**Kick-off: power and vacuum module for the etch tool's wafer handler**

The wafer handler on our reactive ion etch cluster tool needs switched mains, 24 V DC and gripping vacuum. The bay has no compressed air or house vacuum. We want one power distribution box that an installer can bolt down and plug in. We will build 100 a year.

**Supplies**
- Input: 120 V, 60 Hz. To the handler: 5 A of switched mains, and 2 A at 24 V DC within 5%, with ripple under 10 mV because it feeds analogue sensors.
- Vacuum: at least 60 kPa below atmosphere, round the clock. A "wafer held" signal, adjustable from 40 to 60 kPa. The handler can command a release. Loss of power must not vent the gripper.
- The tool's emergency loop, a stop control on the box, opening the box or a mains failure removes all outputs. They stay off until someone presses start.

**Fit**
- Four M8 cap screws on 326 × 206 mm, driven from above.
- Locking cord, NEMA L5-15. Pin-and-socket plugs, 3 × 4 and 1 × 4 ways, 6.35 mm pitch. Gripper tube 6.35 mm, vent tube 3.2 mm.
- At most 380 × 320 × 185 mm in use, controls included, mating plugs excluded. The 380 mm may grow to 500 mm while the box is being opened.
- At most 10 kg, so that one person can place it.

**Surroundings and safety**
- Room air 15 to 35 °C. The outside is wiped with alcohol and must not chip or flake.
- No opening may admit a 12 mm finger. Earth path to any outside metal: at most 0.1 ohm.
- It ships bolted into the tool: 2 g in any direction.
- Service is from above, and the box opens without tools.

**Cost**
- Aim for 1,200 dollars a unit, with any tooling paid back within the first year's 100 units.

---

### What the box has to carry

The mains path carries 5 A for the handler, 0.8 A for a pump and about 1 A for a DC supply: 6.8 A. A 10 A breaker covers that behind a 15 A inlet.

On the DC side, 2 A leaves the box, a 4 W valve takes 4 / 24 = 0.17 A and a sensor takes a little more. I order a 2.4 A supply.

Besides the handler's mains, the box draws at most 170 W. At the handler's 2 A, 2 × 24 = 48 W of that leaves on the DC socket, so about 120 W stays as heat. The sides and top are about 0.25 m². At roughly 5 W/m²K, a sealed box would run 120 / (0.25 × 5) = 96 K above the room. It has to breathe.

For shipping, a 10 kg box at 2 g pulls 196 N on its feet. I allow 40% on the worst foot, about 80 N.

### Clean 24 volts, at a price in weight

A switching supply would be lighter and cooler, but its switching noise works against the 10 mV ripple limit. I choose a linear open-frame supply and accept 1.57 kg of transformer. At 100 a year, designing our own supply or pump would never pay back, so the cost aim decides that both are bought whole.

### Off must stay off

A plain mains switch would restart the handler when power returns. Here START pulls in a pilot relay, which then holds itself in through a loop: the tool's emergency contacts, STOP and a lid switch. It pulls in two 10 A relays, one for the handler's mains and the pump, one for the DC supply. Running the loop at 120 V would save a transformer, but would put mains on the tool's emergency contacts and in the lid. A small board transformer makes it 24 V AC.

The lid switch is pressed 5 mm when shut and makes at 2 mm, so it opens once the lid has risen 3 mm. The skirt still overlaps the wall by 22.5 mm then.

### Holding a wafer through a power cut

With no compressed air for an ejector, the vacuum comes from a motor-driven diaphragm pump. The three-way valve is normally open: unpowered, it joins pump and gripper. A normally closed valve would vent the gripper in a power cut. Energising ours shuts off the pump and opens the gripper to the vent port. The vacuum switch adjusts from 27 to 80 kPa below atmosphere. It hangs at 45° on the end wall, with its set screw facing upward for a screwdriver once the lid is off.

### A deck above the floor

Bolting everything to the floor would put 15 fixings through it. It would also leave no room for the supply's pass transistor, which hangs 7.6 mm below its chassis. On a floor whose top is 4.5 mm above the tool's frame, that would end 3.1 mm below the feet.

So the units stand on a 275 × 226 × 2.5 mm plate on four 20 mm pillars, with a window for the transistor. It is assembled in the open, and only four screw heads show under the box. The plate is 5052-H32 aluminium, soft enough for stainless clinch nuts, standoffs and an earth stud to press in. They wouldn't clinch into stainless sheet.

The valve is tapped from below, so it gets its own foot, screwed down from above. It can then be changed with the plate in place.

The pump weighs about 1 kg and turns at 3,200 rpm, or 53 Hz. Its bracket is 3 mm stainless, 56 mm wide. With the mass 55 mm up, and the foot bending over the 14 mm to its first screws, it resonates near 80 Hz on a rigid plate. At 1.5 mm that would fall to 28 Hz, and the motor would pass through it at every start.

### The shell between the bolts

Cap-screw heads 13 mm wide on 326 mm centres leave 313 mm. A 305 mm body clears each head by 4 mm. The 311 mm lid clears it by 1 mm when centred; if its 1.5 mm of play puts it in the way, it is lifted off while the screws go in. The silencer on the pump reaches 140 mm above the frame and the rim stands at 153.5 mm.

Painted steel can chip. Anodised aluminium would save weight, but its film insulates and every earth joint would need masking. I use 304 stainless, brushed and passivated. At 1.5 mm, body and lid weigh about 2.7 + 1.3 = 4.0 kg. Going to 2 mm would add 1.3 kg and leave almost nothing of the 10 kg.

Air passes through 24 slots, 77 × 9.5 mm, about 171 cm² in all. The lowest row opens under the plate, where the pass transistor hangs.

Ordinary lid screws need a tool, so two over-centre latches hold it. Together they pull 170 N, against 27 N from a 1.4 kg lid at 2 g. The lid lifts 150 mm on its tied wire bundle.

### Made without dies

Drawn shells need press tools that 100 boxes a year can't repay. Body, lid, feet and brackets are laser cut and folded on a brake, with bend reliefs at the shell's corners and inside radii of at least one sheet thickness. The shell corners are half-lapped for a TIG seam. The plate and valve foot are laser cut flat. Two wall posts are turned from bar. The relay board is etched FR4, and its plug-in relays have hold-down clips.

The feet are 1.5 mm strips with a shallow set that lifts the floor 3 mm, clear of 2.5 mm screw heads. At the bolt hole, 80 N × 24 mm / 10.9 mm³ gives 176 MPa, under the 205 MPa yield of 304.

Bought: supply, pump, valve, vacuum switch, relays, breaker, inlet, sockets, buttons, lid switch, latches, pillars, tube fittings and fasteners.

### Putting it together

1. Weld corners, feet, studs and keepers; brush and passivate. Rivet on the latches from inside.
2. Press the fasteners into the plate, then mount supply, relay board, pump and valve.
3. Screw the pillars to the floor, lower the plate and screw it down.
4. Fit ports, vacuum switch, inlet (its wires screwed on first), sockets and breaker, then the wall posts. The posts overlap the plate's edge by 7.5 mm, so they go in after it.
5. Lay wires and tubes. Connect the lid, latch it and test.

### Check against the brief

- **Size:** met, 344 × 282 × 165 mm over feet, ports, breaker toggle and STOP button. While the latches are opened, their levers and hooks swing out to about 440 mm at most.
- **Mass:** met as drawn, 8.6 of 10 kg. The fan, the covers and the other changes below have 1.4 kg between them.
- **Mounting and connections:** met. The feet have 9 mm holes on 326 × 206 mm, and the inlet, sockets and ports match the given plugs and tubes.
- **Switched mains, 5 A:** to be tested. Breaker, relay and socket are rated for it, and the relay carries 5.8 A of its 10 A, but the breaker's maker has to confirm that it holds 6.8 A in 60 °C air, and the board's copper and plugs still have to be proved warm.
- **24 V, 2 A, 5%, 10 mV:** to be tested. The supply's derating curve must allow 2.4 A in 60 °C air.
- **Vacuum, 60 kPa, round the clock:** to be tested at the port. The pump is meant to reach 70 kPa. Its life isn't shown: round the clock is 8,760 hours a year, so the maker's figures for diaphragm and bearings have to set a service interval.
- **Wafer signal:** met, 27 to 80 kPa covers the range.
- **Release and power loss:** met by the valve's two positions. The grip then lasts only until leakage ends it; that time is to be tested.
- **Stop and restart:** to be tested on the first unit; the holding loop is laid out for it.
- **Finger:** met, the widest opening into the closed box is 9.5 mm.
- **Earth:** to be tested. About 0.76 m of wire to the lid at 0.013 ohm/m gives 0.01 ohm, plus joints.
- **Room air, 35 °C:** missed by the estimate. The 60 °C inside is an estimate for 100 W of heat. The full 120 W makes it 35 + 25 × 1.2 = 65 °C, more than the units are bought for, and all slots lie in the lower half of the walls. Before release the box needs a guarded fan that holds the air inside to 60 °C, tested warm. To carry off 120 W at 25 K, it must draw 120 / (1.1 × 1,005 × 25) = 0.0043 m³/s, or 4.3 litres a second, through the filled box. Its place has to be worked out, and a feed that keeps its ripple off the 24 V.
- **2 g:** feet met by calculation; missed for the fuse holder, which needs the clip described below; the whole box to be tested.
- **Wiping:** met for the bare stainless shell; the plated and plastic fittings are to be tested.
- **Opening without tools:** met.
- **Service from above:** met for fuse, relays, valve, supply and pump head. Missed for the whole pump: its bracket is screwed on from under the plate, so the plate has to come out. Before release the bracket needs fixings that are undone from above and hold it no less stiffly. Turning the screws round isn't enough: the pump covers the whole foot, overhangs the plate's front edge and leaves only about 10 mm free behind it. A wider foot and the plate under it have to be worked out, together with their resonance.
- **Cost:** not costed. Bought units and die-free sheet metal serve it, but parts, assembly hours and any tooling have to be priced against the 1,200 dollars before release.

One shock hazard and two mechanical faults remain open. Inlet, breaker and the relay board's input stay live with the lid off, and the breaker's terminals are bare, so the cord must be pulled first. Someone will forget, so before release every part that stays live needs a fixed insulating cover that no finger gets past. The covers' shapes have to be worked out around the wires and the relay board's plugs, and the relays must still come out from above. The fuse holder hangs on its leads and leans on the valve; it needs a clip that holds it at 2 g and still lets the fuse out from above. The pump has no rubber mounts, so its vibration reaches the plate. The plate's own give also brings the bracket's 80 Hz closer to the pump's 53 Hz, so the resonance has to be worked out with the plate included, then tested. If it comes near 53 Hz or falls below it, the plate or the bracket must be made stiffer. The model doesn't yet have the guarded fan, the insulating covers or the fuse holder's clip, and its pump bracket is still screwed on from under the plate.

design.py (build123d, millimetres) builds the pieces and their assembly, and ends with product, the parts list, where each made piece names the folder of its shop programs. Its other words: bodies: what moves as one, the first standing still; joins: how the copies of a body hold; joints: a tree, each at 0 in the pose drawn; after: joints that move first; holds_by: the pair that keeps a setting, or hand, or load; loose: taken away before the rest moves; flexible: thin and springy; stops: copies that meet at the end of a range; followers: pushed along until they touch; cables: drawn only; order: each copy with the way it comes from, and how far; show: about six seconds of the product at work; along: threaded on before the wire is fixed; pushed: stays until it is moved on; yearly: how many are made in a year; spec: the ratings, loads, sizes and flows of such a product; aside: pushed off its place meanwhile; harnesses: wires and cables with their ends, holds and runs, cut to length. Part 1 of 3:

FILE: design.py
"""Power distribution module of an etch cluster tool: switched mains, 24 V DC and gripper vacuum in a latched stainless box."""
from math import acos, atan2, cos, degrees, radians, sin

from build123d import *


# Box. Heights are over the feet's underside.
LENGTH, WIDTH, HEIGHT, SHEET = 305, 254, 152, 1.5
SEAM, RELIEF = 0.2, 0.3  # the corners are drawn as folded, before the weld fills them
LID_PLAY, SKIRT = 1.5, 27
DEBURR = 0.3  # cut edges that a hand meets
FLOOR_Z = 3  # the feet's set lifts the floor screws' heads off the tool's frame; their weld beads aren't drawn
SET_X = (147, 154.5)  # its two bends lie far enough apart for the brake's die
FOOT_L, FOOT_W, FOOT_OUT, FOOT_Y, FOOT_R = 33, 38, 19.5, 97, 3
BOLT_X, BOLT_Y, BOLT_HOLE = 163, 103, 9  # M8 clearance, ISO 273
RIM = FLOOR_Z + HEIGHT - SHEET
SLOT_L, SLOT_W, SLOT_PITCH, SLOT_ROWS = 77, 9.5, 19, 4
SLOT_X, SLOT_Z, SLOT_COLUMNS = -68.5, 44, 102
CORNER_R, EDGE = 2, 6  # outer corners, and metal beyond a screw
CLEAR = {2: 2.4, 3: 3.4, 4: 4.5}  # ISO 273
WASHER_T, SEAT_WASHER_T, CONE_WASHER_T, NUT_H = 0.5, 0.8, 1, 3.2
CLINCH_HOLE, STANDOFF_D = 5.4, {3: 4.2, 4: 7.1}

# Wall fittings
VACUUM_X, VENT_X, PORT_Z = 21.5, 45.5, 67
VACUUM_THREAD, VENT_THREAD, BUSH_PLAY = 14, 12, 0.3
VACUUM_TUBE, PUMP_TUBE, SMALL_TUBE = 6.35, 4, 3.2  # push-in ports for 1/4, 5/32 and 1/8 inch tube
PORT_AF, PORT_HEAD, PORT_SHANK, COLLAR_OUT, TUBE_SEAT = 17, 6, 22, 3, 12
INLET_X, INLET_Z, INLET_D, INLET_DEPTH, INLET_FLANGE, INLET_SCREWS = 13, 67, 43, 43, 2.5, 54  # NEMA L5-15P flanged inlet
INLET_RECESS, INLET_POLES, BLADE_ARCS, BLADE_R, BLADE_L = 22, (60, 185, 305), (50, 42, 58), 7.5, 17  # earth, live, neutral
SOCKET_X, SOCKET_Z = {3: 72, 1: 107.5}, 64  # by the number of columns
SOCKET_PITCH, SOCKET_ROWS, SOCKET_WALL, SOCKET_DEPTH = 6.35, 4, 1, 20  # 0.250 inch pin-and-socket housings
WING_OUT, WING_L, WING_W, WING_T, WING_CATCH, SOCKET_KEY = 4.5, 8, 5, 1.5, 0.5, 2
BREAKER_X, BREAKER_Z, BREAKER_W, BREAKER_H, BREAKER_DEPTH = 131, 112, 17, 32, 42
BREAKER_BUSH, BREAKER_POLES, BREAKER_TAB, THROW = 12, 22, 6, 24
BUSH_FLAT = 5.2  # keeps the breaker from turning
POST_X, POST_Z, POST_D, POST_L, POST_CHAMFER = (-36.5, -19.5), 102, 10, 20, 0.8
POST_TAP, POST_DRILL = 10.5, 13  # blind M4, screwed on from outside
BUTTON_X, BUTTON_Y, BUTTON_D, BUTTON_DEPTH, BUTTON_STROKE = (55, 92), 60, 22, 28, 2  # 22 mm panel buttons
KEY_W, KEY_REACH = 3, 12.7  # against turning, IEC 60947-5-1
CAP_D, CAP_DEPTH, BEZEL_H, MUSHROOM = 18, 6, 2.5, (30, 4.5)
LID_STUD, LID_TIE, LID_LIFT, LUG_T = (45, 100), (-5, 55), 150, 0.8
INTERLOCK_Y, INTERLOCK_SIZE, INTERLOCK_STUDS, PLUNGER_D, PLUNGER_STROKE = 110, (22, 14, 38), 36, 7, 5  # lid switch
WALL_STUD_Z, STUD_L, STUD_FLANGE = 90, 12, 0.8  # weld studs, ISO 13918 PT
WALL_TIE, TIE_REACH, TIE_H, MOUNT_T = (58, 108), 12, 5, 2.5

# Bought draw latch, about its pivot's height on the wall: x out, z up
LATCH_T, LATCH_Z = 1.2, 106.5
PIN_D, PIN_HOLE = 4, 4.1
PIVOT, HOOK_PIN, HOOK_SEAT = Vector(8.5, 0), Vector(6.3, -10.5), Vector(8, 44)
BASE_W, BASE_TOP, BASE_END, BASE_NOTCH, LATCH_DEPTH, EAR_R = 23, 6.5, -31, -12.5, 13, 3
LEVER_W, LEVER_DEPTH, WEB_TOP, WEB_END, TAB_ROOT, TAB_L, TAB_ANGLE, LEVER_SWING = 19.5, 8.5, -16, -35, 2.5, 5, 40, 90
RIVET_Z, RIVET_HOLE = (-5.5, -23.5), 3.2
HOOK_T, HOOK_W, HOOK_BOW, BOW_R, SEAT_R, HOOK_TIP, HOOK_SWING = 0.8, 15, Vector(-5.5, 10), 20, 2, 1.5, 109
KEEPER_Z, KEEPER_TOP, KEEPER_DEPTH, KEEPER_SLOPE, LIP_ROOT, LIP_W, LIP_ANGLE = 22, 46.5, 7, 30, 35, 14, 30

# Mounting plate
PILLAR_AF, PILLAR_H, PILLAR_GRID = 8, 20, (262, 210)
PLATE_L, PLATE_W, ALU = 275, 226, 2.5
PLATE_Z = FLOOR_Z + SHEET + PILLAR_H
DECK = PLATE_Z + ALU
EARTH_STUD, SPARE_HOLE = (13, 72), (68, -106)
STANDOFF_H, BOARD_T, BOARD_HOLE = 12, 1.6, 3.2

# Relay board, and the large parts on it
RELAY_AT, RELAY_SIZE = Vector(79, 8), (114, 175)
RELAY_HOLES = [Vector(x, y) for x, rear in ((-51, 68), (51, 81)) for y in (-81, 0, rear)]  # the rear left one lies clear of the inlet
POWER_RELAYS, POWER_SIZE, RELAY_SOCKET_H, SOCKET_EAR, CLIP_WIRE = [(7, -25), (7, -66)], (35, 38, 45), 9, (-21.5, 11), 0.8
EAR_HOLES = [Vector(p) + SOCKET_EAR for p in POWER_RELAYS]
POWER_ROWS, POWER_POLES, POWER_HOLE, RELAY_BLADES = (-11, -3.5, 4.5, 11), 22, 2, (24, 4.8, 6)
PILOT_AT, PILOT_SIZE = (-26, -50), (28, 14, 35)
CONTROL_AT, CONTROL_SIZE, CONTROL_STACK, CONTROL_COIL = (-20, 30), (32, 41, 33), 13, (27, 20)  # EI 41 laminations
REGULATOR_AT, REGULATOR_H = Vector(31.5, 29.5), 18  # its middle leg, and its screw's height over the board
TO220_TAB, TO220_LEGS, TO220_PITCH, TO220_HOLE = 1.3, 2.5, 2.54, 1.1  # JEDEC TO-220AB
SINK_T, SINK_W, SINK_DEPTH, SINK_H = 1.2, 25, 12.5, 30
SINK_AT, SINK_TAGS, TAG_HOLE = REGULATOR_AT + (TO220_LEGS + SINK_T / 2, 0), 18, 2.2  # two solder tags

# Bought open-frame linear supply (industry case size C), about the middle of its chassis
CHASSIS_AT, CHASSIS_L, CHASSIS_W, CHASSIS_H = Vector(-74.5, 27.5), 124, 143, 70
CHASSIS_HOLES = [Vector(x, y) for x in (-49.5, 55.5) for y in (-65.5, 59)]
SPARE_FLOOR_HOLES, SIDE_HOLES, SIDE_GRID, BACK_HOLES, BACK_PITCH = [(-8, -65.5), (44, 10), (55.5, 21)], (-3, 38), (124, 38), (0, 57), 104
BACK_NOTCH = (58, 24, 85)
CORE_AT, CORE_SIZE, CORE_STACK, CORE_GRID, CORE_STANDOFF = Vector(-0.5, 32.5), (76, 63.5), 40, (63.5, 51), 18  # EI 76 laminations
CORE_HOLES = [CORE_AT + p.position for p in GridLocations(*CORE_GRID, 2, 2)]
BOBBIN_SIZE, BOBBIN_OUT, LUG_PITCH, LUG_OUT, LUG_Z = (55, 37), 12, 8.5, 9, 49
SUPPLY_AT, SUPPLY_SIZE, SUPPLY_STANDOFF = Vector(2.5, -31.5), (118, 59), 8
# On its board, about the board's middle
PASS_AT, PASS_WINDOW = Vector(11, -5.5), (48, 34, 10)  # the pass transistor hangs under the chassis, in a window of the plate
TO3_HOLES, TO3_FLANGE, EYELET_HOLE = [Vector(x, 0) for x in (-15.1, 15.1)], 1.6, 4  # JEDEC TO-204AA
DRIVER_AT, DRIVER_REACH, STAR_D, STAR_H, STAR_FINS = Vector(-28, -24.5), 16, 11, 32, 16
RESERVOIRS, FILTERS, SMALL_CAN = [(-50 + 16.5 * n, 20.5) for n in range(3)] + [(-27, 3.5)], [(-12, 2.5), (32, 4)], (20.5, 21.5)
RECTIFIERS, SHUNTS, DIODES = [(x, y) for x in (-56, -44.5) for y in (2.5, -19)], [(15.5, -17.5), (21, -17.5)], [(-50, -19), (40, 0.5)]
RESISTORS = [(-16.5, -17), (-13, -17), (-7, 21), (9, 15.5), *[(27.5 + 2.5 * n, 15.5) for n in range(4)]]
CHIP_AT, TRIMMERS, DISCS = (0.5, 15.5), [(20.5, 13), (0, -19.5)], [(-50, -2), (3.5, 2.5)]
AC_AT, AC_PITCH, TURRETS, TURRET_H = (-50, -8.5), 5, [(50, -14 + 10 * n) for n in range(4)], 5  # plus, two sense terminals, minus

# Pump, about its shaft on the bracket's face
PUMP_AT, PUMP_Z = Vector(-51, -84), 66
BRACKET_T, BRACKET_R, BRACKET_W, BRACKET_FOOT, BRACKET_TAPER = 3, 4, 56, 40, 30
BRACKET_HOLES = [Vector(-16, -12), Vector(-16, 20), Vector(-31, 20)]
PUMP_GRID, MOTOR_BOSS = (46, 40), 22
STATOR_X, STATOR_T, STATOR_Z, COIL_Z, SHAFT_D, FAN_X, FAN_D, FAN_W = -29.5, 25, 8, 28, 5, -61, 64, 10
SPACER_D, SPACER_L, SPACER_PITCH, ARM_T = 9.5, 9, 48, 3.5
HEAD_X, HEAD_Z, HEAD_D, HEAD_H, HEAD_PCD, HEAD_PORT = 23, 34, 60, 18, 51, 12
PUMP_FLANGE, HEAD_SINK, SILENCER_D, SILENCER_H = 4, 3, 15.5, 22
COIL_W, CHEEK_SIZE, CHEEK_T, CHEEK_STEP = 34, (50, 36), 2, (23, 3, 8)
PIPE_D, PIPE_PITCH, PIPE_L, PIPE_TAP = 9.7, 0.907, 6, 8  # R 1/8, ISO 7-1
UNIT_TAP = 9

# Valve, vacuum switch and their fittings
VALVE_AT, VALVE_L, VALVE_W, VALVE_H = Vector(1.5, 20), 25, 42, 58
VALVE_HOLES, HEAD_ROOM = [Vector(0, -12), Vector(0, 12)], 10  # these screws' heads hang through the plate
VALVE_FOOT_HOLES = [Vector(12.5, -30), Vector(12.5, 30)]  # the valve comes out from above, on its foot
SWITCH_Y, SWITCH_Z, SWITCH_TILT, SWITCH_SCREWS = -25, 113, 45, 9
SWITCH_OFF, SWITCH_GAP, SWITCH_SIZE, SWITCH_CAP, SWITCH_AXIS = 11.5, 3, (39, 16, 23.5), 5, 13
NIPPLE_L, NIPPLE_TAP, SENSOR_SIZE, SENSOR_STEP = 8, 5, (23, 12, 7.5), 2.5  # R 1/8 nipple; it is tapped M5 for the tee
ANGLE_SIZE, END_SCREWS, ADJUSTER_D = (18, 17, 19), 10.5, 4.5
ADJUSTER_L, ADJUSTER_PITCH, ADJUSTER_TURN = 8, 0.5, 720  # two turns each way from the middle setting
ELBOW_H, LONG_ELBOW_H, BARREL_L, TEE_H, TEE_BRANCH, TEE_TURN, STRAIGHT_H, REDUCER_H = 14, 24, 18, 29, 12, 15, 15, 16
FUSE_TURN, FUSE_L, FUSE_CAP_D = 157, 60, 16

UP = (Align.CENTER, Align.CENTER, Align.MIN)
DOWN = (Align.CENTER, Align.CENTER, Align.MAX)
OUT = (Align.MIN, Align.CENTER, Align.MIN)
CUT = Mode.SUBTRACT
X, Y, Z = Vector(1, 0, 0), Vector(0, 1, 0), Vector(0, 0, 1)


def facing(point, normal, x_dir=X):
    return Plane(point, x_dir, normal).location


def polar(radius, angle):
    return Vector(radius, 0).rotate(Axis.Z, angle)


# Places
FLIP = Rot(X=180)
INSIDE = Pos(Z=-SHEET) * FLIP
LATCHES = [Rot(Z=a) * Pos(LENGTH / 2, 0, LATCH_Z) for a in (0, 180)]
FEET = {side: [Rot(Z=a) * Pos(BOLT_X, side * BOLT_Y) for a in (0, 180)] for side in (1, -1)}
PILLARS = GridLocations(*PILLAR_GRID, 2, 2).locations
VACUUM_PORT, VENT_PORT = (facing((x, -WIDTH / 2, PORT_Z), -Y) for x in (VACUUM_X, VENT_X))
PORT_MOUTHS = [Pos(Z=PORT_HEAD), Pos(Z=-PORT_SHANK) * FLIP]
REDUCER = VACUUM_PORT * PORT_MOUTHS[1] * Pos(Z=COLLAR_OUT)
INLET = facing((INLET_X, WIDTH / 2, INLET_Z), Y)
INLET_HOLES = GridLocations(INLET_SCREWS, 0, 2, 1).locations
SOCKETS = {columns: facing((x, WIDTH / 2, SOCKET_Z), Y) for columns, x in SOCKET_X.items()}
BREAKER = facing((BREAKER_X, WIDTH / 2, BREAKER_Z), Y)
TOGGLE = Pos(Z=3)
BREAKER_TERMINALS = [facing((0, side * BREAKER_POLES / 2, -BREAKER_DEPTH - BREAKER_TAB), -X, Y) for side in (-1, 1)]
BUTTONS = [Pos(x, BUTTON_Y, RIM + SHEET) for x in BUTTON_X]
ON_DECK, UNDER_DECK = Pos(Z=DECK), Pos(Z=PLATE_Z)
INTERLOCK = Pos(POST_X[1], INTERLOCK_Y, RIM) * FLIP
POSTS = [facing((x, WIDTH / 2 - SHEET, POST_Z), Y) for x in POST_X]
TIE_MOUNTS = [facing((*LID_TIE, RIM), -Z, -X), facing((WALL_TIE[0], WIDTH / 2 - SHEET, WALL_TIE[1]), -Y, -Z)]
MOUNT_STUDS = [*INTERLOCK * GridLocations(INTERLOCK_STUDS, 0, 2, 1).locations, *[place * Pos(X=TIE_REACH) for place in TIE_MOUNTS]]
MAIN_EARTH = ON_DECK * Pos(EARTH_STUD)
WELD_STUDS = [facing((sum(POST_X) / 2, WIDTH / 2 - SHEET, WALL_STUD_Z), -Y), Pos(*LID_STUD, RIM) * FLIP]
# Earth lugs: the inlet's alone, two over its nut, two on the wall, one on the lid
LUG_SEATS = [MAIN_EARTH * Pos(Z=WASHER_T), MAIN_EARTH * Pos(Z=WASHER_T + LUG_T + CONE_WASHER_T + NUT_H),
             *[place * Pos(Z=STUD_FLANGE + SEAT_WASHER_T) for place in WELD_STUDS]]
LUG_TOPS = [seat * Pos(Z=count * LUG_T) for seat, count in zip(LUG_SEATS, (1, 2, 2, 1))]
CLINCH_NUTS = [CHASSIS_AT + h for h in CHASSIS_HOLES] + [VALVE_AT + h for h in VALVE_FOOT_HOLES]
RELAY_BOARD = UNDER_DECK * Pos(RELAY_AT) * Pos(Z=STANDOFF_H)
SINK, PILOT, CONTROL, *RELAYS = [RELAY_BOARD * Pos(p) * Pos(Z=BOARD_T) for p in (SINK_AT, PILOT_AT, CONTROL_AT, *POWER_RELAYS)]
REGULATOR = SINK * facing((-SINK_T / 2, 0, REGULATOR_H), -X, -Y)
CHASSIS = ON_DECK * Pos(CHASSIS_AT)
CORE = CHASSIS * Pos(CORE_AT) * Pos(Z=CORE_STANDOFF)
SUPPLY_BOARD = CHASSIS * Pos(SUPPLY_AT) * Pos(Z=SUPPLY_STANDOFF)
PASS = CHASSIS * Pos(SUPPLY_AT + PASS_AT)
ON_SUPPLY = SUPPLY_BOARD * Pos(Z=BOARD_T)
DRIVER = ON_SUPPLY * Pos(DRIVER_AT) * Rot(Z=180)
PUMP = Pos(PUMP_AT) * Pos(Z=PUMP_Z)
PUMP_HOLES = [Plane.YZ.location * p for p in GridLocations(*PUMP_GRID, 2, 2)]
SPACERS = [facing((STATOR_X + STATOR_T / 2, side * SPACER_PITCH / 2, STATOR_Z), X, Y) for side in (-1, 1)]
HEAD = PUMP * Pos(HEAD_X, 0, HEAD_Z + HEAD_H)
HEAD_SCREWS = PolarLocations(HEAD_PCD / 2, 4, 45).locations
HEAD_PORTS = PolarLocations(HEAD_PORT, 2, 90).locations
VALVE = ON_DECK * Pos(VALVE_AT) * Pos(Z=ALU)
VALVE_PORTS = [facing((0, VALVE_W / 2, 22), Y, Z), facing((VALVE_L / 2, 0, 26), X, Z), facing((0, -VALVE_W / 2, 18), -Y)]  # pump, vent, gripper
SWITCH = facing((LENGTH / 2 - SHEET, SWITCH_Y, SWITCH_Z), -X, -Y) * Rot(Z=-SWITCH_TILT)
SWITCH_WALL = GridLocations(0, SWITCH_SCREWS, 1, 2).locations
ADJUSTER = facing((SWITCH_OFF, 0, SWITCH_AXIS), -X, Z)
SWITCH_END = ADJUSTER * GridLocations(0, END_SCREWS, 1, 2).locations
SWITCH_PORT = facing((SWITCH_OFF + SWITCH_SIZE[0] + SWITCH_CAP + NIPPLE_L, 0, SWITCH_AXIS), X, Z) * Rot(Z=TEE_TURN)
SENSOR = Pos(SWITCH_OFF + SENSOR_STEP, 0, SWITCH_GAP + SWITCH_SIZE[2] - SENSOR_SIZE[2])
FUSE = VALVE * Pos(9, -19, VALVE_H + FUSE_CAP_D / 2) * Rot(Z=FUSE_TURN) * Rot(Y=90)


# Sheet metal
def tray(length, width, height):
    """Four walls folded up from a floor; the corners are half-lapped for a TIG seam."""
    notch = 2 * SHEET + RELIEF
    with BuildPart() as p:
        Box(length, width, height, align=UP)
        fillet(p.edges().group_by(Axis.Z)[0], 2 * SHEET)
        offset(amount=-SHEET, openings=p.faces().sort_by(Axis.Z)[-1])
        with GridLocations(length, width, 2, 2):
            Box(2 * notch, 2 * notch, notch, align=UP, mode=CUT)
            Box(SHEET, 2 * SHEET, height, align=UP, mode=CUT)
        with GridLocations(length, width - 2 * SHEET - SEAM, 2, 2):
            Box(2 * notch, SEAM, height, align=UP, mode=CUT)
    return p.part


def channel(width, depth, t):
    """U section with its back on the y axis, open toward +x."""
    with BuildSketch() as s:
        RectangleRounded(2 * depth, width, 2 * t, align=OUT[:2])
        offset(amount=-t, mode=CUT)
        Rectangle(depth, width, align=OUT[:2], mode=Mode.INTERSECT)
    return s.sketch


def bent(corner, first, second, t, radius=0):
    """Section of a strip with one bend. Its legs (length, angle) leave the outer corner, the second anticlockwise of the first."""
    a, b, radius = first[1], second[1], radius or t
    knee = polar(t / sin(radians(b - a) / 2), (a + b) / 2)
    with BuildSketch() as s:
        Polygon((0, 0), polar(*first), polar(*first) + polar(t, a + 90), knee, polar(*second) + polar(t, b - 90), polar(*second), align=None)
        fillet(s.vertices().sort_by_distance(knee)[0], radius)
        fillet(s.vertices().sort_by_distance((0, 0, 0))[0], radius + t)
    return Pos(corner) * s.sketch


def cut_edges(builder):
    """The cut edges of a tray's four walls, on the outside."""
    walls = [face for axis in (Axis.X, Axis.Y) for end in (0, -1) for face in builder.faces().group_by(axis)[end]]
    folds = [edge for face in builder.faces().filter_by(GeomType.CYLINDER).sort_by(SortBy.AREA)[-4:] for edge in face.edges()]
    return [edge for wall in walls for edge in wall.edges() if edge not in folds]


def socket_size(columns):
    return [n * SOCKET_PITCH + 2 * SOCKET_WALL for n in (columns, SOCKET_ROWS)]


def socket_cutout(columns):
    """Notched for the four wings and the key."""
    wide, high = (side + BUSH_PLAY for side in socket_size(columns))
    with BuildSketch() as s:
        Rectangle(wide, high)
        with GridLocations(0, high - WING_W - BUSH_PLAY, 1, 2):
            Rectangle(wide - BUSH_PLAY + 2 * (WING_OUT - WING_CATCH), WING_W + BUSH_PLAY)
        with Locations((0, -high / 2)):
            Rectangle(SOCKET_KEY + BUSH_PLAY, 2 * SOCKET_KEY)
    return s.sketch


def make_body(deburred=True):
    with BuildPart() as p:
        with Locations((0, 0, FLOOR_Z)):
            add(tray(LENGTH, WIDTH, HEIGHT - SHEET))
        with BuildSketch(Plane.XZ), Locations((SLOT_X, SLOT_Z)), GridLocations(0, SLOT_PITCH, 1, SLOT_ROWS):
            SlotOverall(SLOT_L, SLOT_W)
        with BuildSketch(Plane.YZ), Locations((0, SLOT_Z)), GridLocations(SLOT_COLUMNS, SLOT_PITCH, 2, SLOT_ROWS):
            SlotOverall(SLOT_L, SLOT_W)
        extrude(amount=LENGTH, both=True, mode=CUT)
        for places, d in (([VACUUM_PORT], VACUUM_THREAD + BUSH_PLAY), ([VENT_PORT], VENT_THREAD + BUSH_PLAY),
                          ([BREAKER], BREAKER_BUSH + BUSH_PLAY), ([INLET], INLET_D + 1), (INLET * INLET_HOLES, CLEAR[4]),
                          (SWITCH * SWITCH_WALL, CLEAR[3]), (Pos(Z=FLOOR_Z) * PILLARS + POSTS, CLEAR[4]),
                          ([latch * facing(Z * z, X, Y) for latch in LATCHES for z in RIVET_Z], RIVET_HOLE)):
            with Locations(places):
                Cylinder(d / 2, 4 * SHEET, mode=CUT)
        with Locations(BREAKER * Pos(X=BUSH_FLAT + BUSH_PLAY / 2) * FLIP):
            Box(2, BREAKER_BUSH, SHEET, align=OUT)
        for columns, place in SOCKETS.items():
            extrude(place * socket_cutout(columns), SHEET, both=True, mode=CUT)
        if deburred:
            chamfer(cut_edges(p), DEBURR)
    return p.part


def make_lid(deburred=True):
    with BuildPart() as p:
        with Locations(FLIP):
            add(tray(LENGTH + 2 * (LID_PLAY + SHEET), WIDTH + 2 * (LID_PLAY + SHEET), SKIRT))
        with Locations([(x, BUTTON_Y) for x in BUTTON_X]):
            Hole((BUTTON_D + BUSH_PLAY) / 2)
            Box(KEY_REACH + BUSH_PLAY, KEY_W + BUSH_PLAY, SHEET, align=(Align.MIN, Align.CENTER, Align.MAX), mode=CUT)
        if deburred:
            chamfer(cut_edges(p), DEBURR)
    return p.part


def make_foot(side=1):
    """A tab with a shallow set, about its bolt hole. The hole lies off its middle, so there are two hands."""
    tip, rise = LENGTH / 2 + FOOT_OUT, FLOOR_Z - SHEET
    with BuildPart() as p:
        with BuildSketch(facing((-BOLT_X, side * (FOOT_Y - BOLT_Y), SHEET / 2), -Y)):
            with BuildLine():
                FilletPolyline((tip - FOOT_L, rise), (SET_X[0], rise), (SET_X[1], 0), (tip, 0), radius=1.5 * SHEET)
            trace(line_width=SHEET)
        extrude(amount=FOOT_W / 2, both=True)
        fillet(p.edges().filter_by(Axis.Z).group_by(Axis.X)[-1], FOOT_R)
        Hole(BOLT_HOLE / 2)
    return p.part


def make_plate():
    with BuildPart() as p:
        with BuildSketch():
            RectangleRounded(PLATE_L, PLATE_W, CORNER_R)
            for places, d in (([*PILLARS, SPARE_HOLE], CLEAR[4]), ([PUMP_AT + h for h in BRACKET_HOLES], CLEAR[3]), (CLINCH_NUTS, CLINCH_HOLE),
                              ([RELAY_AT + h for h in RELAY_HOLES], STANDOFF_D[3]), ([VALVE_AT + h for h in VALVE_HOLES], HEAD_ROOM), ([EARTH_STUD], 4)):
                with Locations(places):
                    Circle(d / 2, mode=CUT)
            with Locations(CHASSIS_AT + SUPPLY_AT + PASS_AT):
                RectangleRounded(*PASS_WINDOW, mode=CUT)
        extrude(amount=ALU)
    return p.part


def make_valve_foot():
    screw = VALVE_FOOT_HOLES[1]
    with BuildPart() as p:
        with BuildSketch():
            with Locations((-VALVE_L / 2, 0)):
                RectangleRounded(VALVE_L / 2 + screw.X + EDGE, 2 * (screw.Y + EDGE), CORNER_R, align=OUT[:2])
            with Locations(VALVE_HOLES + VALVE_FOOT_HOLES):
                Circle(CLEAR[4] / 2, mode=CUT)
        extrude(amount=ALU)
    return p.part


def make_pump_bracket():
    rise = PUMP_Z - DECK
    with BuildPart() as p:
        with BuildSketch(Plane.XZ):
            add(bent((0, -rise), (rise + PUMP_GRID[1] / 2 + EDGE, 90), (BRACKET_FOOT, 180), BRACKET_T, BRACKET_R))
        extrude(amount=BRACKET_W / 2, both=True)
        chamfer(p.edges().filter_by(Axis.Z).group_by(Axis.X)[0].sort_by(Axis.Y)[0], BRACKET_TAPER)
        with BuildSketch(Plane.YZ):
            SlotCenterPoint((0, rise), (0, 0), MOTOR_BOSS + 2)
        extrude(amount=-BRACKET_T, mode=CUT)
        with Locations(*PUMP_HOLES, *BRACKET_HOLES):
            Hole(3 / 2)
    return p.part


def make_switch_bracket():
    foot, wide, high = ANGLE_SIZE
    with BuildPart() as p:
        with BuildSketch(Plane.XZ):
            add(bent((SWITCH_OFF, 0), (high, 90), (foot, 180), SHEET))
        extrude(amount=wide / 2, both=True)
        fillet(p.edges().filter_by(Axis.Z).group_by(Axis.X)[0] + p.edges().filter_by(Axis.X).group_by(Axis.Z)[-1], CORNER_R / 2)
        for places, d in ((SWITCH_WALL, CLEAR[3]), (SWITCH_END, CLEAR[2]), ([ADJUSTER], ADJUSTER_D + 0.5)):
            with Locations(places):
                Hole(d / 2)
    return p.part


# Turned piece and board
def make_post():
    with BuildPart() as p:
        Cylinder(POST_D / 2, POST_L, align=DOWN)
        chamfer(p.edges().filter_by(GeomType.CIRCLE), POST_CHAMFER)
        CounterBoreHole(3.3 / 2, 4 / 2, POST_TAP, POST_DRILL)
    return p.part


def make_relay_board():
    with BuildPart() as p:
        Box(*RELAY_SIZE, BOARD_T, align=UP)
        with Locations(RELAY_HOLES + EAR_HOLES):
            Hole(BOARD_HOLE / 2)
        for places, pitch, count, d in (([REGULATOR_AT], TO220_PITCH, 3, TO220_HOLE), ([SINK_AT], SINK_TAGS, 2, TAG_HOLE),
                                        ([(x + row, y) for x, y in POWER_RELAYS for row in POWER_ROWS], POWER_POLES, 2, POWER_HOLE)):
            with Locations(places), GridLocations(0, pitch, 1, count):
                Hole(d / 2)
    return p.part


# Standard parts
def stepped(start, *steps, bore=0):
    """Round steps (diameter, length), one on the other along z."""
    with BuildPart() as p:
        for d, length in steps:
            with Locations((0, 0, start)):
                Cylinder(d / 2, length, align=UP)
            start += length
        if bore:
            Hole(bore / 2)
    return p.part


def hexagon(across_flats, height, bore):
    with BuildPart() as p:
        Cylinder(across_flats * 0.6, height, align=UP)
        chamfer(p.edges().filter_by(GeomType.CIRCLE), min(across_flats * 0.09, height * 0.4))
        with BuildSketch():
            RegularPolygon(across_flats / 2, 6, major_radius=False)
            Circle(bore / 2, mode=CUT)
        extrude(amount=height, mode=Mode.INTERSECT)
    return p.part


def make_screw(d, length, head=None, slotted=False):
    """Pan head with a cross recess or a slot."""
    across, high = head or {2: (4, 1.6), 3: (5.6, 2.4), 4: (8, 3.1)}[d]
    with BuildPart() as p:
        add(stepped(-length, (d, length), (across, high)))
        fillet(p.edges().sort_by(Axis.Z)[-1], high * 0.6)
        if slotted:
            with BuildSketch(Plane.XZ), Locations((0, high)):
                Rectangle(across, high * 0.8)
        else:
            with BuildSketch(Plane.XZ, Plane.YZ):
                Polygon((-d / 2, high), (0, 0.3), (d / 2, high), align=None)
        extrude(amount=d / 9, both=True, mode=CUT)
    return p.part


def make_flange_nut():
    with BuildPart() as p:
        add(hexagon(7, 4.5, 4))
        add(stepped(0, (9.5, 1), bore=4))
    return p.part


def make_rivet(grip=SHEET + LATCH_T):
    # A blind rivet, set from inside the box, is drawn solid
    with BuildPart() as p:
        add(stepped(-grip - 1.8, (5.2, 1.8), (3, grip), (5.2, 1.8)))
        fillet([p.edges().sort_by(Axis.Z)[end] for end in (0, -1)], 1.7)
    return p.part


# Bought units: tube fittings
def make_port(thread, tube):
    """Bulkhead union; a collar and the tube's seat at each end."""
    with BuildPart() as p:
        add(hexagon(PORT_AF, PORT_HEAD, tube - 1))
        add(stepped(-PORT_SHANK, (thread, PORT_SHANK), bore=tube - 1))
        with Locations(PORT_MOUTHS):
            add(stepped(-TUBE_SEAT, (tube, TUBE_SEAT - 5), (tube + 4, 2), (tube + 3, 3)), mode=CUT)
    return p.part


def make_collar(thread, tube):
    with BuildPart() as p:
        add(stepped(-4, (tube + 4, 1), (tube + 3, 4), (thread - 1.3, COLLAR_OUT - 1), bore=tube))
        chamfer(p.edges().group_by(Axis.Z)[-1], 0.4)
    return p.part


def make_reducer():
    return stepped(-COLLAR_OUT - TUBE_SEAT, (VACUUM_TUBE, COLLAR_OUT + TUBE_SEAT + 1), (9.5, REDUCER_H - 4), (6, 1.5), (9.5, 1.5), bore=SMALL_TUBE - 1)


def barrel(length, tube):
    return stepped(0, (tube + 6, length - 3), (tube + 3, 1.5), (tube + 6, 1.5))


def make_fitting(tube, run=0, branch=0, stud=PIPE_D, across_flats=12):
    """Push-in fitting with a mouth on its axis, one on its side, or both."""
    # Stud, body and collar are one solid
    with BuildPart() as p:
        add(stepped(-PIPE_L, (stud, PIPE_L)))
        add(hexagon(across_flats, 5, 1))
        if run:
            add(barrel(run, tube))
        else:
            Cylinder(tube / 2 + 3.5, branch + tube / 2 + 4, align=UP)
            fillet(p.edges().sort_by(Axis.Z)[-1], 3)
        if branch:
            with Locations(facing(Z * branch, X, Y)):
                add(barrel(BARREL_L, tube))
                Cylinder(tube / 2 - 0.6, BARREL_L, align=UP, mode=CUT)
        add(stepped(-PIPE_L, (tube - 0.8, PIPE_L + (run or branch + 2))), mode=CUT)
    return p.part


def make_silencer():
    with BuildPart() as p:
        add(stepped(-PIPE_L, (PIPE_D, PIPE_L), (SILENCER_D, SILENCER_H)))
        fillet(p.edges().sort_by(Axis.Z)[-1], 2)
        Hole(5 / 2, SILENCER_H - 2)
        with Locations((0, 0, SILENCER_H / 2)):
            Box(SILENCER_D, 1, SILENCER_H / 2, mode=CUT)  # the air leaves by two slits
    return p.part


# Draw latch
def make_latch_base():
    with BuildPart() as p:
        with BuildSketch(Plane.XY.offset(BASE_END)):
            add(channel(BASE_W, LATCH_DEPTH, LATCH_T))
        extrude(amount=BASE_TOP - BASE_END)
        fillet(p.edges().filter_by(Axis.Y).group_by(Axis.X)[-1], EAR_R)
        with Locations(Plane.XZ), Locations((LATCH_DEPTH, BASE_NOTCH)):
            Hole(EAR_R)
        with Locations(Plane.XZ), Locations(PIVOT):
            Cylinder(PIN_D / 2, BASE_W + 0.6)
        with Locations([facing(Z * z, X, Y) for z in RIVET_Z]):
            Hole(RIVET_HOLE / 2)
    return p.part


def make_latch_lever():
    """Shut, the hook's pin lies 2 mm past centre and the cheeks bear on the base; open, their flat ends do."""
    edge = LATCH_T + 0.2
    heel, flat = PIVOT.X - edge, LEVER_W - 4 * LATCH_T
    with BuildPart() as p:
        with BuildSketch(facing((LEVER_DEPTH, 0, WEB_END), Z, -X)):
            add(channel(LEVER_W, LEVER_DEPTH - edge, LATCH_T))
        extrude(amount=WEB_TOP - WEB_END)
        with BuildSketch(Plane.XZ.offset(-LEVER_W / 2), Plane.XZ.offset(LEVER_W / 2 - LATCH_T)):
            Polygon((edge, WEB_TOP), (LEVER_DEPTH, WEB_TOP), (LATCH_DEPTH, -EAR_R), (LATCH_DEPTH, heel), (PIVOT.X, heel),
                    (edge + EAR_R, EAR_R), (edge, HOOK_PIN.Y), align=None)
            with Locations(PIVOT):
                Circle(PIN_HOLE / 2, mode=CUT)
        extrude(amount=LATCH_T)
        with Locations(Plane.XZ), Locations(HOOK_PIN):
            Cylinder(PIN_D / 2, LEVER_W)
        with BuildSketch(Plane.XZ):
            add(bent((LEVER_DEPTH - LATCH_T, WEB_END - TAB_ROOT), (TAB_L, TAB_ANGLE - 90), (TAB_ROOT, 90), LATCH_T))
        extrude(amount=flat / 2 - RELIEF, both=True)
        fillet(p.faces().sort_by(Axis.Z)[0].edges().sort_by(SortBy.LENGTH)[:2], 1.5)
    return p.part


def make_latch_hook():
    """A strap curled round its pin, bowed over the pivot as a spring, and bent over the keeper's lip."""
    bends = [(HOOK_PIN, PIN_HOLE / 2), (HOOK_BOW, BOW_R), (HOOK_SEAT, SEAT_R)]
    tangents = [degrees(atan2((b - a).Y, (b - a).X) - acos((ra - rb) / (b - a).length)) for (a, ra), (b, rb) in zip(bends, bends[1:])]
    angles = [tangents[0] - 290, *tangents, tangents[1] + 150]
    with BuildPart() as p:
        with BuildSketch(Plane.XZ):
            with BuildLine():
                ends = []
                for skin in (0, HOOK_T):
                    curl, bow, seat = [CenterArc(centre, r + skin, a, b - a) for (centre, r), a, b in zip(bends, angles, angles[1:])]
                    Line(curl @ 1, bow @ 0)
                    Line(bow @ 1, seat @ 0)
                    ends.append((curl @ 0, PolarLine(seat @ 1, HOOK_TIP, angles[-1] + 90) @ 1))
                for inner, outer in zip(*ends):
                    Line(inner, outer)
            make_face()
        extrude(amount=HOOK_W / 2, both=True)
    return p.part


def make_keeper():
    """The cheeks fall back behind the hook, so that a hook that comes down aside still lands on the lip."""
    back = LID_PLAY + SHEET
    lip = (HOOK_SEAT.X - back) / sin(radians(LIP_ANGLE))
    knee = HOOK_SEAT.Y + SEAT_R - (PIN_HOLE - PIN_D) / 2 - lip * cos(radians(LIP_ANGLE))
    with BuildPart() as p:
        with BuildSketch(Plane.XZ.offset(-LEVER_W / 2), Plane.XZ.offset(LEVER_W / 2 - LATCH_T)), Locations((back, 0)):
            Polygon((0, KEEPER_Z), (KEEPER_DEPTH, KEEPER_Z + EAR_R), (KEEPER_DEPTH, KEEPER_SLOPE), (SHEET, knee + EAR_R), (SHEET, KEEPER_TOP), (0, KEEPER_TOP), align=None)
        extrude(amount=LATCH_T)
        with Locations((back, 0, KEEPER_Z)):
            Box(LATCH_T, LEVER_W, LIP_ROOT - KEEPER_Z, align=OUT)
        with BuildSketch(Plane.XZ):
            add(bent((back, knee), (knee - LIP_ROOT, -90), (lip, 90 - LIP_ANGLE), LATCH_T))
        extrude(amount=LIP_W / 2, both=True)
    return p.part


# Pump
def make_pump_housing():
    """The motor hangs on two spacers from a cross arm at the end of the bearing boss."""
    arm = STATOR_X + STATOR_T / 2 + SPACER_L
    with BuildPart() as p:
        with BuildSketch(Plane.YZ):
            RectangleRounded(PUMP_GRID[0] + 9, PUMP_GRID[1] + 9, 4)
        extrude(amount=PUMP_FLANGE)
        with BuildSketch(Plane.YZ) as crankcase, Locations((0, HEAD_Z)):
            Rectangle(36, 60, align=(Align.CENTER, Align.MAX))
            fillet(crankcase.vertices().group_by(Axis.Y)[0], 12)
        extrude(amount=2 * HEAD_X)
        with BuildSketch(Plane.YZ):
            Circle(MOTOR_BOSS / 2)
            Circle(SHAFT_D / 2 + 0.05, mode=CUT)
        extrude(amount=arm)
        with BuildSketch(Plane.YZ.offset(arm)), Locations((0, STATOR_Z)):
            Rectangle(SPACER_PITCH, SPACER_D / 2, align=(Align.CENTER, Align.MAX))
            with GridLocations(SPACER_PITCH, 0, 2, 1):
                Circle(SPACER_D / 2)
        extrude(amount=ARM_T)
        with Locations(PUMP_HOLES):
            Hole(CLEAR[3] / 2)
        with Locations((HEAD_X, 0, HEAD_Z)):
            Cylinder(HEAD_D / 2, 7, align=DOWN)
            Box(HEAD_X + PUMP_FLANGE, HEAD_D, 7, align=(Align.MAX, Align.CENTER, Align.MAX))
            with Locations(HEAD_SCREWS):
                Hole(4 / 2, 9)
    return p.part


def make_pump_head():
    with BuildPart() as p:
        Cylinder(HEAD_D / 2, HEAD_H, align=DOWN)
        with BuildSketch():
            Circle(HEAD_D / 2 - 2.5)
            Rectangle(HEAD_D, 3, mode=CUT)
            Rectangle(3, HEAD_D, mode=CUT)
            with Locations(HEAD_SCREWS):
                Circle(5.5, mode=CUT)
            with Locations(HEAD_PORTS):
                Circle(9, mode=CUT)
        extrude(amount=-7, mode=CUT)
        with Locations(HEAD_SCREWS):
            CounterBoreHole(CLEAR[4] / 2, 4.2, HEAD_SINK)
        with Locations(HEAD_PORTS):
            Hole(PIPE_D / 2, PIPE_TAP)
    return p.part


def make_pump_stator():
    with BuildPart() as p:
        with BuildSketch(Plane.YZ.offset(STATOR_X)):
            with Locations((0, STATOR_Z)):
                RectangleRounded(SPACER_PITCH + SPACER_D, 56, 5)
            with Locations((0, COIL_Z)):
                Rectangle(COIL_W, CHEEK_SIZE[1], mode=CUT)
                Rectangle(COIL_W, 16)
        extrude(amount=STATOR_T / 2, both=True)
        with Locations(facing(X * (STATOR_X - STATOR_T / 2), -X, Y)):
            Cylinder(9, 8, align=UP)
            Hole(SHAFT_D / 2 + 0.05)
    return p.part


def make_pump_bobbin():
    """Each cheek steps out to a pocket for the lead's joint, over the stator."""
    long, out, high = CHEEK_STEP
    with BuildPart() as p, Locations((STATOR_X, 0, COIL_Z)):
        with GridLocations(0, COIL_W - CHEEK_T, 1, 2):
            Box(CHEEK_SIZE[0], CHEEK_T, CHEEK_SIZE[1])
        with Locations((-CHEEK_SIZE[0] / 2, 0, CHEEK_SIZE[1] / 2)), GridLocations(0, COIL_W + out, 1, 2):
            Box(long, out, high, align=(Align.MIN, Align.CENTER, Align.MAX))
        Box(STATOR_T + 2, COIL_W, 18)
        Box(STATOR_T, COIL_W, 16, mode=CUT)
        fillet(p.edges().filter_by(Axis.Y).group_by(Axis.X)[-1], 3)
    return p.part


def make_pump_coil():
    with BuildPart() as p:
        with BuildSketch(Plane.XZ), Locations((STATOR_X, COIL_Z)):
            RectangleRounded(44, 34, 8)
            Rectangle(STATOR_T + 2, 18, mode=CUT)
        extrude(amount=COIL_W / 2 - CHEEK_T, both=True)
    return p.part


def make_pump_fan():
    """With the motor's shaft, which runs through the stator into the housing."""
    with BuildPart() as p:
        with PolarLocations(0, 5):
            Box(FAN_D / 2, 28, 1.2, rotation=(18, 0, 0), align=(Align.MIN, Align.CENTER, Align.CENTER))
        Cylinder(FAN_D / 2, FAN_W, mode=Mode.INTERSECT)
        add(stepped(-FAN_W / 2, (24, FAN_W), (SHAFT_D, -FAN_X - FAN_W / 2 - 0.2)))
    return p.part


# Valve and vacuum switch
def make_valve():
    with BuildPart() as p:
        Box(VALVE_L, VALVE_W, VALVE_H, align=UP)
        fillet(p.edges().filter_by(Axis.Z), 1.5)
        with Locations((0, 3, VALVE_H)):
            add(stepped(-1, (12, 1), bore=10.5), mode=CUT)
        with Locations((6, 14, VALVE_H)):
            add(stepped(-1, (4, 1), bore=2.5), mode=CUT)
        with Locations(VALVE_PORTS):
            Hole(PIPE_D / 2, PIPE_TAP)
        with Locations(VALVE_HOLES):
            Hole(4 / 2, UNIT_TAP)
    return p.part


def make_vacuum_switch():
    """Body with a sunk panel on each side and a step for the sensor; diaphragm cap with the port's nipple."""
    long, wide, high = SWITCH_SIZE
    with BuildPart() as p:
        with Locations((SWITCH_OFF, 0, SWITCH_GAP)):
            Box(*SWITCH_SIZE, align=OUT)
            with Locations((long, 0, 0.75)):
                Box(SWITCH_CAP, wide - 1.5, high - 1.5, align=OUT)
            fillet(p.edges().filter_by(Axis.X).group_by(Axis.X)[-1], 2)
            with Locations((long / 2, 0, high / 2)), GridLocations(0, wide, 1, 2):
                Box(long - 5, 1, high - 4, mode=CUT)
        with Locations(SENSOR * Pos(X=-SENSOR_STEP)):
            Box(SENSOR_SIZE[0] + SENSOR_STEP, *SENSOR_SIZE[1:], align=OUT, mode=CUT)
        add(SENSOR * make_switch_sensor(), mode=CUT)
        with Locations(SWITCH_PORT):
            Cylinder(PIPE_D / 2, NIPPLE_L, align=DOWN)
            Hole(NIPPLE_TAP / 2, PIPE_TAP)
        for places, d in ((SWITCH_END, 2), ([ADJUSTER], ADJUSTER_D)):
            with Locations(places):
                Hole(d / 2, UNIT_TAP)
    return p.part


def make_switch_sensor():
    with BuildPart() as p:
        Box(*SENSOR_SIZE, align=OUT)
        chamfer(p.edges().group_by(Axis.Z)[-1], 0.8)
        Box(SENSOR_SIZE[0], SENSOR_SIZE[1] + 1.5, 1.5, align=OUT)  # its tongues lie in the body's grooves
    return p.part


def make_adjuster():
    """The slotted screw that loads the diaphragm's spring; it is turned through the hole in the bracket."""
    with BuildPart() as p:
        Cylinder(ADJUSTER_D / 2, ADJUSTER_L, align=DOWN)
        chamfer(p.edges().filter_by(GeomType.CIRCLE), 0.3)
        Box(0.8, ADJUSTER_D, 1.2, rotation=(0, 0, 45), align=DOWN, mode=CUT)
    return p.part


# Open-frame supply. It is sold whole, with its core screws fitted; only its outward parts are drawn
def make_chassis():
    notch = 2 * ALU + 1
    with BuildPart() as p:
        with BuildSketch(Plane.XZ.offset(notch - CHASSIS_W / 2)):
            add(bent((-CHASSIS_L / 2, 0), (CHASSIS_L, 0), (CHASSIS_H, 90), ALU))
        extrude(amount=CHASSIS_W - notch)
        with BuildSketch(Plane.YZ.offset(notch - CHASSIS_L / 2)):
            add(bent((CHASSIS_W / 2, 0), (CHASSIS_H, 90), (CHASSIS_W, 180), ALU))
        extrude(amount=CHASSIS_L - notch)
        fillet(p.edges().group_by(Axis.Z)[-1].group_by(SortBy.LENGTH)[0], CORNER_R)
        with BuildSketch(Plane.XZ):
            with Locations((CORE_AT.X, CHASSIS_H)):
                Trapezoid(*BACK_NOTCH, rotation=180, align=(Align.CENTER, Align.MIN))
            with Locations(BACK_HOLES), GridLocations(BACK_PITCH, 0, 2, 1):
                Circle(CLEAR[4] / 2)
        with BuildSketch(Plane.YZ):
            with Locations(SIDE_HOLES), GridLocations(*SIDE_GRID, 2, 2):
                Circle(CLEAR[4] / 2)
        extrude(amount=-CHASSIS_W, mode=CUT)
        with Locations(CHASSIS_HOLES + SPARE_FLOOR_HOLES + [SUPPLY_AT + PASS_AT + h for h in TO3_HOLES]):
            Hole(CLEAR[4] / 2)
        with Locations(CORE_HOLES):
            Cylinder(STANDOFF_D[4] / 2, CORE_STANDOFF, align=UP)
            Hole(4 / 2)
    return p.part


def make_transformer_core():
    with BuildPart() as p:
        Box(*CORE_SIZE, CORE_STACK, align=UP)
        Box(*BOBBIN_SIZE, CORE_STACK, align=UP, mode=CUT)
        with GridLocations(*CORE_GRID, 2, 2):
            Hole(CLEAR[4] / 2)
    return p.part


def make_transformer_bobbin():
    """Covered windings; five primary lugs at the back, two secondary lugs and three empty slots in front."""
    with BuildPart() as p:
        with Locations((0, 0, CORE_STACK / 2)):
            Box(*BOBBIN_SIZE, CORE_STACK + 2 * BOBBIN_OUT)
        fillet(p.edges().filter_by(Axis.Y), 2)
        with Locations((0, 0, CORE_STACK + BOBBIN_OUT)), GridLocations(BOBBIN_SIZE[0] - 7, 0, 2, 1):
            Box(1.5, 6, 2, align=DOWN, mode=CUT)
        for n in range(-2, 3):
            with Locations((n * LUG_PITCH, BOBBIN_SIZE[1] / 2, LUG_Z)):
                Box(3.5, 2 * LUG_OUT, LUG_T)
            with Locations((n * LUG_PITCH, -BOBBIN_SIZE[1] / 2, LUG_Z)):
                Box(3.5, 2 * LUG_OUT, LUG_T, mode=Mode.ADD if n in (-2, 0) else CUT)
    return p.part


def make_supply_board():
    with BuildPart() as p:
        Box(*SUPPLY_SIZE, BOARD_T, align=UP)
        with Locations(PASS_AT), Locations(TO3_HOLES):
            Hole(EYELET_HOLE / 2)
    return p.part


def make_pass_transistor():
    """TO-3; its two screws draw the board's eyelets down on the chassis."""
    # Case, insulator and screws are one solid
    with BuildPart() as p:
        with BuildSketch() as s:
            Polygon((-23.5, 0), (0, -15), (23.5, 0), (0, 15), align=None)
            fillet(s.vertices().group_by(Axis.X)[1], 12)
            fillet([s.vertices().sort_by(Axis.X)[end] for end in (0, -1)], 4.5)
        extrude(amount=-TO3_FLANGE)
        Cylinder(20 / 2, TO3_FLANGE + 6, align=DOWN)
        fillet(p.edges().sort_by(Axis.Z)[0], 2)
        with Locations(Pos(Z=-TO3_FLANGE) * FLIP), Locations(TO3_HOLES):
            add(make_screw(3, 12))
    return p.part


def make_star_sink():
    """A length of extrusion that stands on the driver's tab."""
    with BuildPart() as p:
        with BuildSketch():
            Polygon(*[polar(STAR_D * (0.27 if n % 2 else 0.72), 180 * n / STAR_FINS) for n in range(2 * STAR_FINS)], align=None)
            Rectangle(STAR_D, STAR_D, mode=Mode.INTERSECT)
        extrude(amount=STAR_H)
    return p.part


def make_can(d, height):
    with BuildPart() as p:
        Cylinder(d / 2, height, align=UP)
        fillet(p.edges().sort_by(Axis.Z)[-1], d / 16)
        with Locations((0, 0, height)):
            Hole(d * 0.35, 0.3)
    return p.part


def make_axial(d, length, pitch):
    with BuildPart() as p:
        with Locations(facing(Z * d / 2, Y)):
            Cylinder(d / 2, length)
            Box(d / 5, d / 5, pitch + d / 5)
        with GridLocations(0, pitch, 1, 2):
            Box(d / 5, d / 5, d / 2, align=UP)
    return p.part


def make_chip():
    with BuildPart() as p:
        Box(6.4, 19, 4, align=UP)
        with GridLocations(7, 2.54, 2, 7):  # DIP-14
            Box(1, 1.4, 2.5, align=UP)
    return p.part


def make_trimmer():
    with BuildPart() as p:
        add(stepped(0, (11, 4), (5, 2)))
        with Locations((0, 0, 6)):
            Box(0.8, 3.5, 2, mode=CUT)
    return p.part


# Electrical units
def make_control_core():
    with BuildPart() as p, Locations((0, 0, CONTROL_SIZE[2] / 2)):
        Box(CONTROL_STACK, *CONTROL_SIZE[1:])
        Box(CONTROL_STACK, *CONTROL_COIL, mode=CUT)
    return p.part


def make_control_bobbin():
    with BuildPart() as p:
        with Locations((0, 0, CONTROL_SIZE[2] / 2)):
            Box(CONTROL_SIZE[0], *CONTROL_COIL)
        fillet(p.edges().filter_by(Axis.Z), 6)
        with GridLocations(CONTROL_SIZE[0] - 8, 0, 2, 1):
            Box(5, CONTROL_COIL[0], 8, align=UP)
    return p.part


def make_relay_socket():
    with BuildPart() as p:
        Box(*POWER_SIZE[:2], RELAY_SOCKET_H, align=UP)
        with Locations(SOCKET_EAR):
            Box(8, 12, RELAY_SOCKET_H, align=UP)
            Hole(CLEAR[3] / 2)
        with Locations((0, 0, RELAY_SOCKET_H)), GridLocations(0, POWER_POLES, 1, 2):
            Box(*RELAY_BLADES, align=DOWN, mode=CUT)
        with Locations(facing(Z * RELAY_SOCKET_H / 2, X, Y)):
            Hole(CLIP_WIRE / 2 + 0.05)
    return p.part


def make_relay_clip():
    x, low, high = (POWER_SIZE[0] + CLIP_WIRE) / 2 + 1, RELAY_SOCKET_H / 2, RELAY_SOCKET_H + POWER_SIZE[2] + CLIP_WIRE / 2
    with BuildPart() as p:
        with BuildLine(Plane.XZ) as wire:
            FilletPolyline((4 - x, low), (-x, low), (-x, high), (x, high), (x, low), (x - 4, low), radius=1)
        with BuildSketch(wire.line ^ 0):
            Circle(CLIP_WIRE / 2)
        sweep()
    return p.part

def make_power_relay():
    """Two rows of blades, header, coil and yoke."""
    with BuildPart() as p:
        with GridLocations(0, POWER_POLES, 1, 2):
            Box(*RELAY_BLADES, align=DOWN)
        Box(POWER_SIZE[0] - 5, POWER_SIZE[1] - 2, 4, align=UP)
        with Locations((-2, 0)):
            add(stepped(4, (18, 26)))
        with Locations((-2, 0, 30)):
            Box(24, 16, POWER_SIZE[2] - 31, align=UP)
    return p.part


def make_relay_cover(size, wall=0):
    with BuildPart() as p:
        Box(*size, align=UP)
        chamfer(p.edges().filter_by(Axis.Z), 2)
        if wall:
            offset(amount=-wall, openings=p.faces().sort_by(Axis.Z)[0])
    return p.part


def make_to220(reach, drop=0):
    """On its back, about its screw hole. The legs reach toward -y, and may be bent down there."""
    with BuildPart() as p:
        with Locations((0, -5.5)):
            Box(10, 16.5, TO220_TAB, align=UP)
        with Locations((0, -9.75)):
            Box(10, 8, 4.6, align=UP)
        with Locations((0, -reach, TO220_LEGS)), GridLocations(TO220_PITCH, 0, 3, 1):
            Box(0.8, reach - 8, 0.5, align=(Align.CENTER, Align.MIN, Align.CENTER))
            if drop:
                Box(0.8, 0.5, drop, align=(Align.CENTER, Align.MIN, Align.MAX))
        Hole(3.6 / 2)
    return p.part


def make_heat_sink():
    """An upright channel, about the foot of its web."""
    with BuildPart() as p:
        with BuildSketch(), Locations(Pos(X=SINK_T / 2) * Rot(Z=180)):
            add(channel(SINK_W, SINK_DEPTH, SINK_T))
        extrude(amount=SINK_H)
        with GridLocations(0, SINK_TAGS, 1, 2):
            Box(SINK_T, 1.6, BOARD_T + 1, align=DOWN)
        with Locations(facing(Z * REGULATOR_H, X, Y)):
            Hole(CLEAR[3] / 2)
    return p.part


def make_inlet():
    # The flange lies outside the back wall, and the recess sinks in through it
    with BuildPart() as p:
        add(stepped(-INLET_DEPTH, (INLET_D, INLET_DEPTH), (63.5, INLET_FLANGE)))
        fillet(p.edges().sort_by(Axis.Z)[0], 3)
        Hole(39.5 / 2, INLET_RECESS)
        with Locations(INLET_HOLES):
            Hole(CLEAR[4] / 2)
        with Locations((0, 0, 11 - INLET_DEPTH)), PolarLocations(INLET_D / 2, 3, INLET_POLES[0]):
            Box(6, 10, 13, mode=CUT)
            with Locations(facing(X * -3, X, Y)):
                add(make_screw(3, 1, (6.5, 2)))
    return p.part


def make_inlet_blade(pole):
    """Each blade has a locking notch at its root; their widths and the earth's inward tab key the plug."""
    with BuildPart() as p:
        for z, arc in ((0, BLADE_ARCS[pole] - 18), (BLADE_L - 8, BLADE_ARCS[pole])):
            with BuildSketch(Plane.XZ), Locations((BLADE_R, z)):
                Rectangle(1.5, BLADE_L - z + 2 * (pole == 0), align=(Align.CENTER, Align.MIN))
            revolve(revolution_arc=arc)
        if pole == 0:
            with Locations((BLADE_R, 0)):
                Box(3.5, 1.5, BLADE_L + 2, align=(Align.MAX, Align.MIN, Align.MIN))
    return p.part


def make_socket(columns):
    """Pushed in from outside as far as its flange; two springy wings on each side snap behind the wall."""
    # The flange lies outside the back wall, and the contact holes run in through it
    wide, high = socket_size(columns)
    with BuildPart() as p:
        with Locations((0, 0, -SOCKET_DEPTH)):
            Box(wide, high, SOCKET_DEPTH + 7, align=UP)
        Box(wide + 2 * WING_OUT + 2, high + 2 * SOCKET_KEY + 2, 1.5, align=UP)
        with BuildSketch(*[facing((0, side * (high - WING_W) / 2, -SHEET - 0.15 - WING_L), Y, Z) for side in (-1, 1)]):
            add(channel(wide + 2 * WING_OUT, WING_L, WING_T))
        extrude(amount=WING_W / 2, both=True)
        with Locations((0, -high / 2)):
            Box(SOCKET_KEY, 2 * SOCKET_KEY, WING_L, align=DOWN)
        with GridLocations(SOCKET_PITCH, SOCKET_PITCH, columns, SOCKET_ROWS):
            Hole(5 / 2, 12)
    return p.part
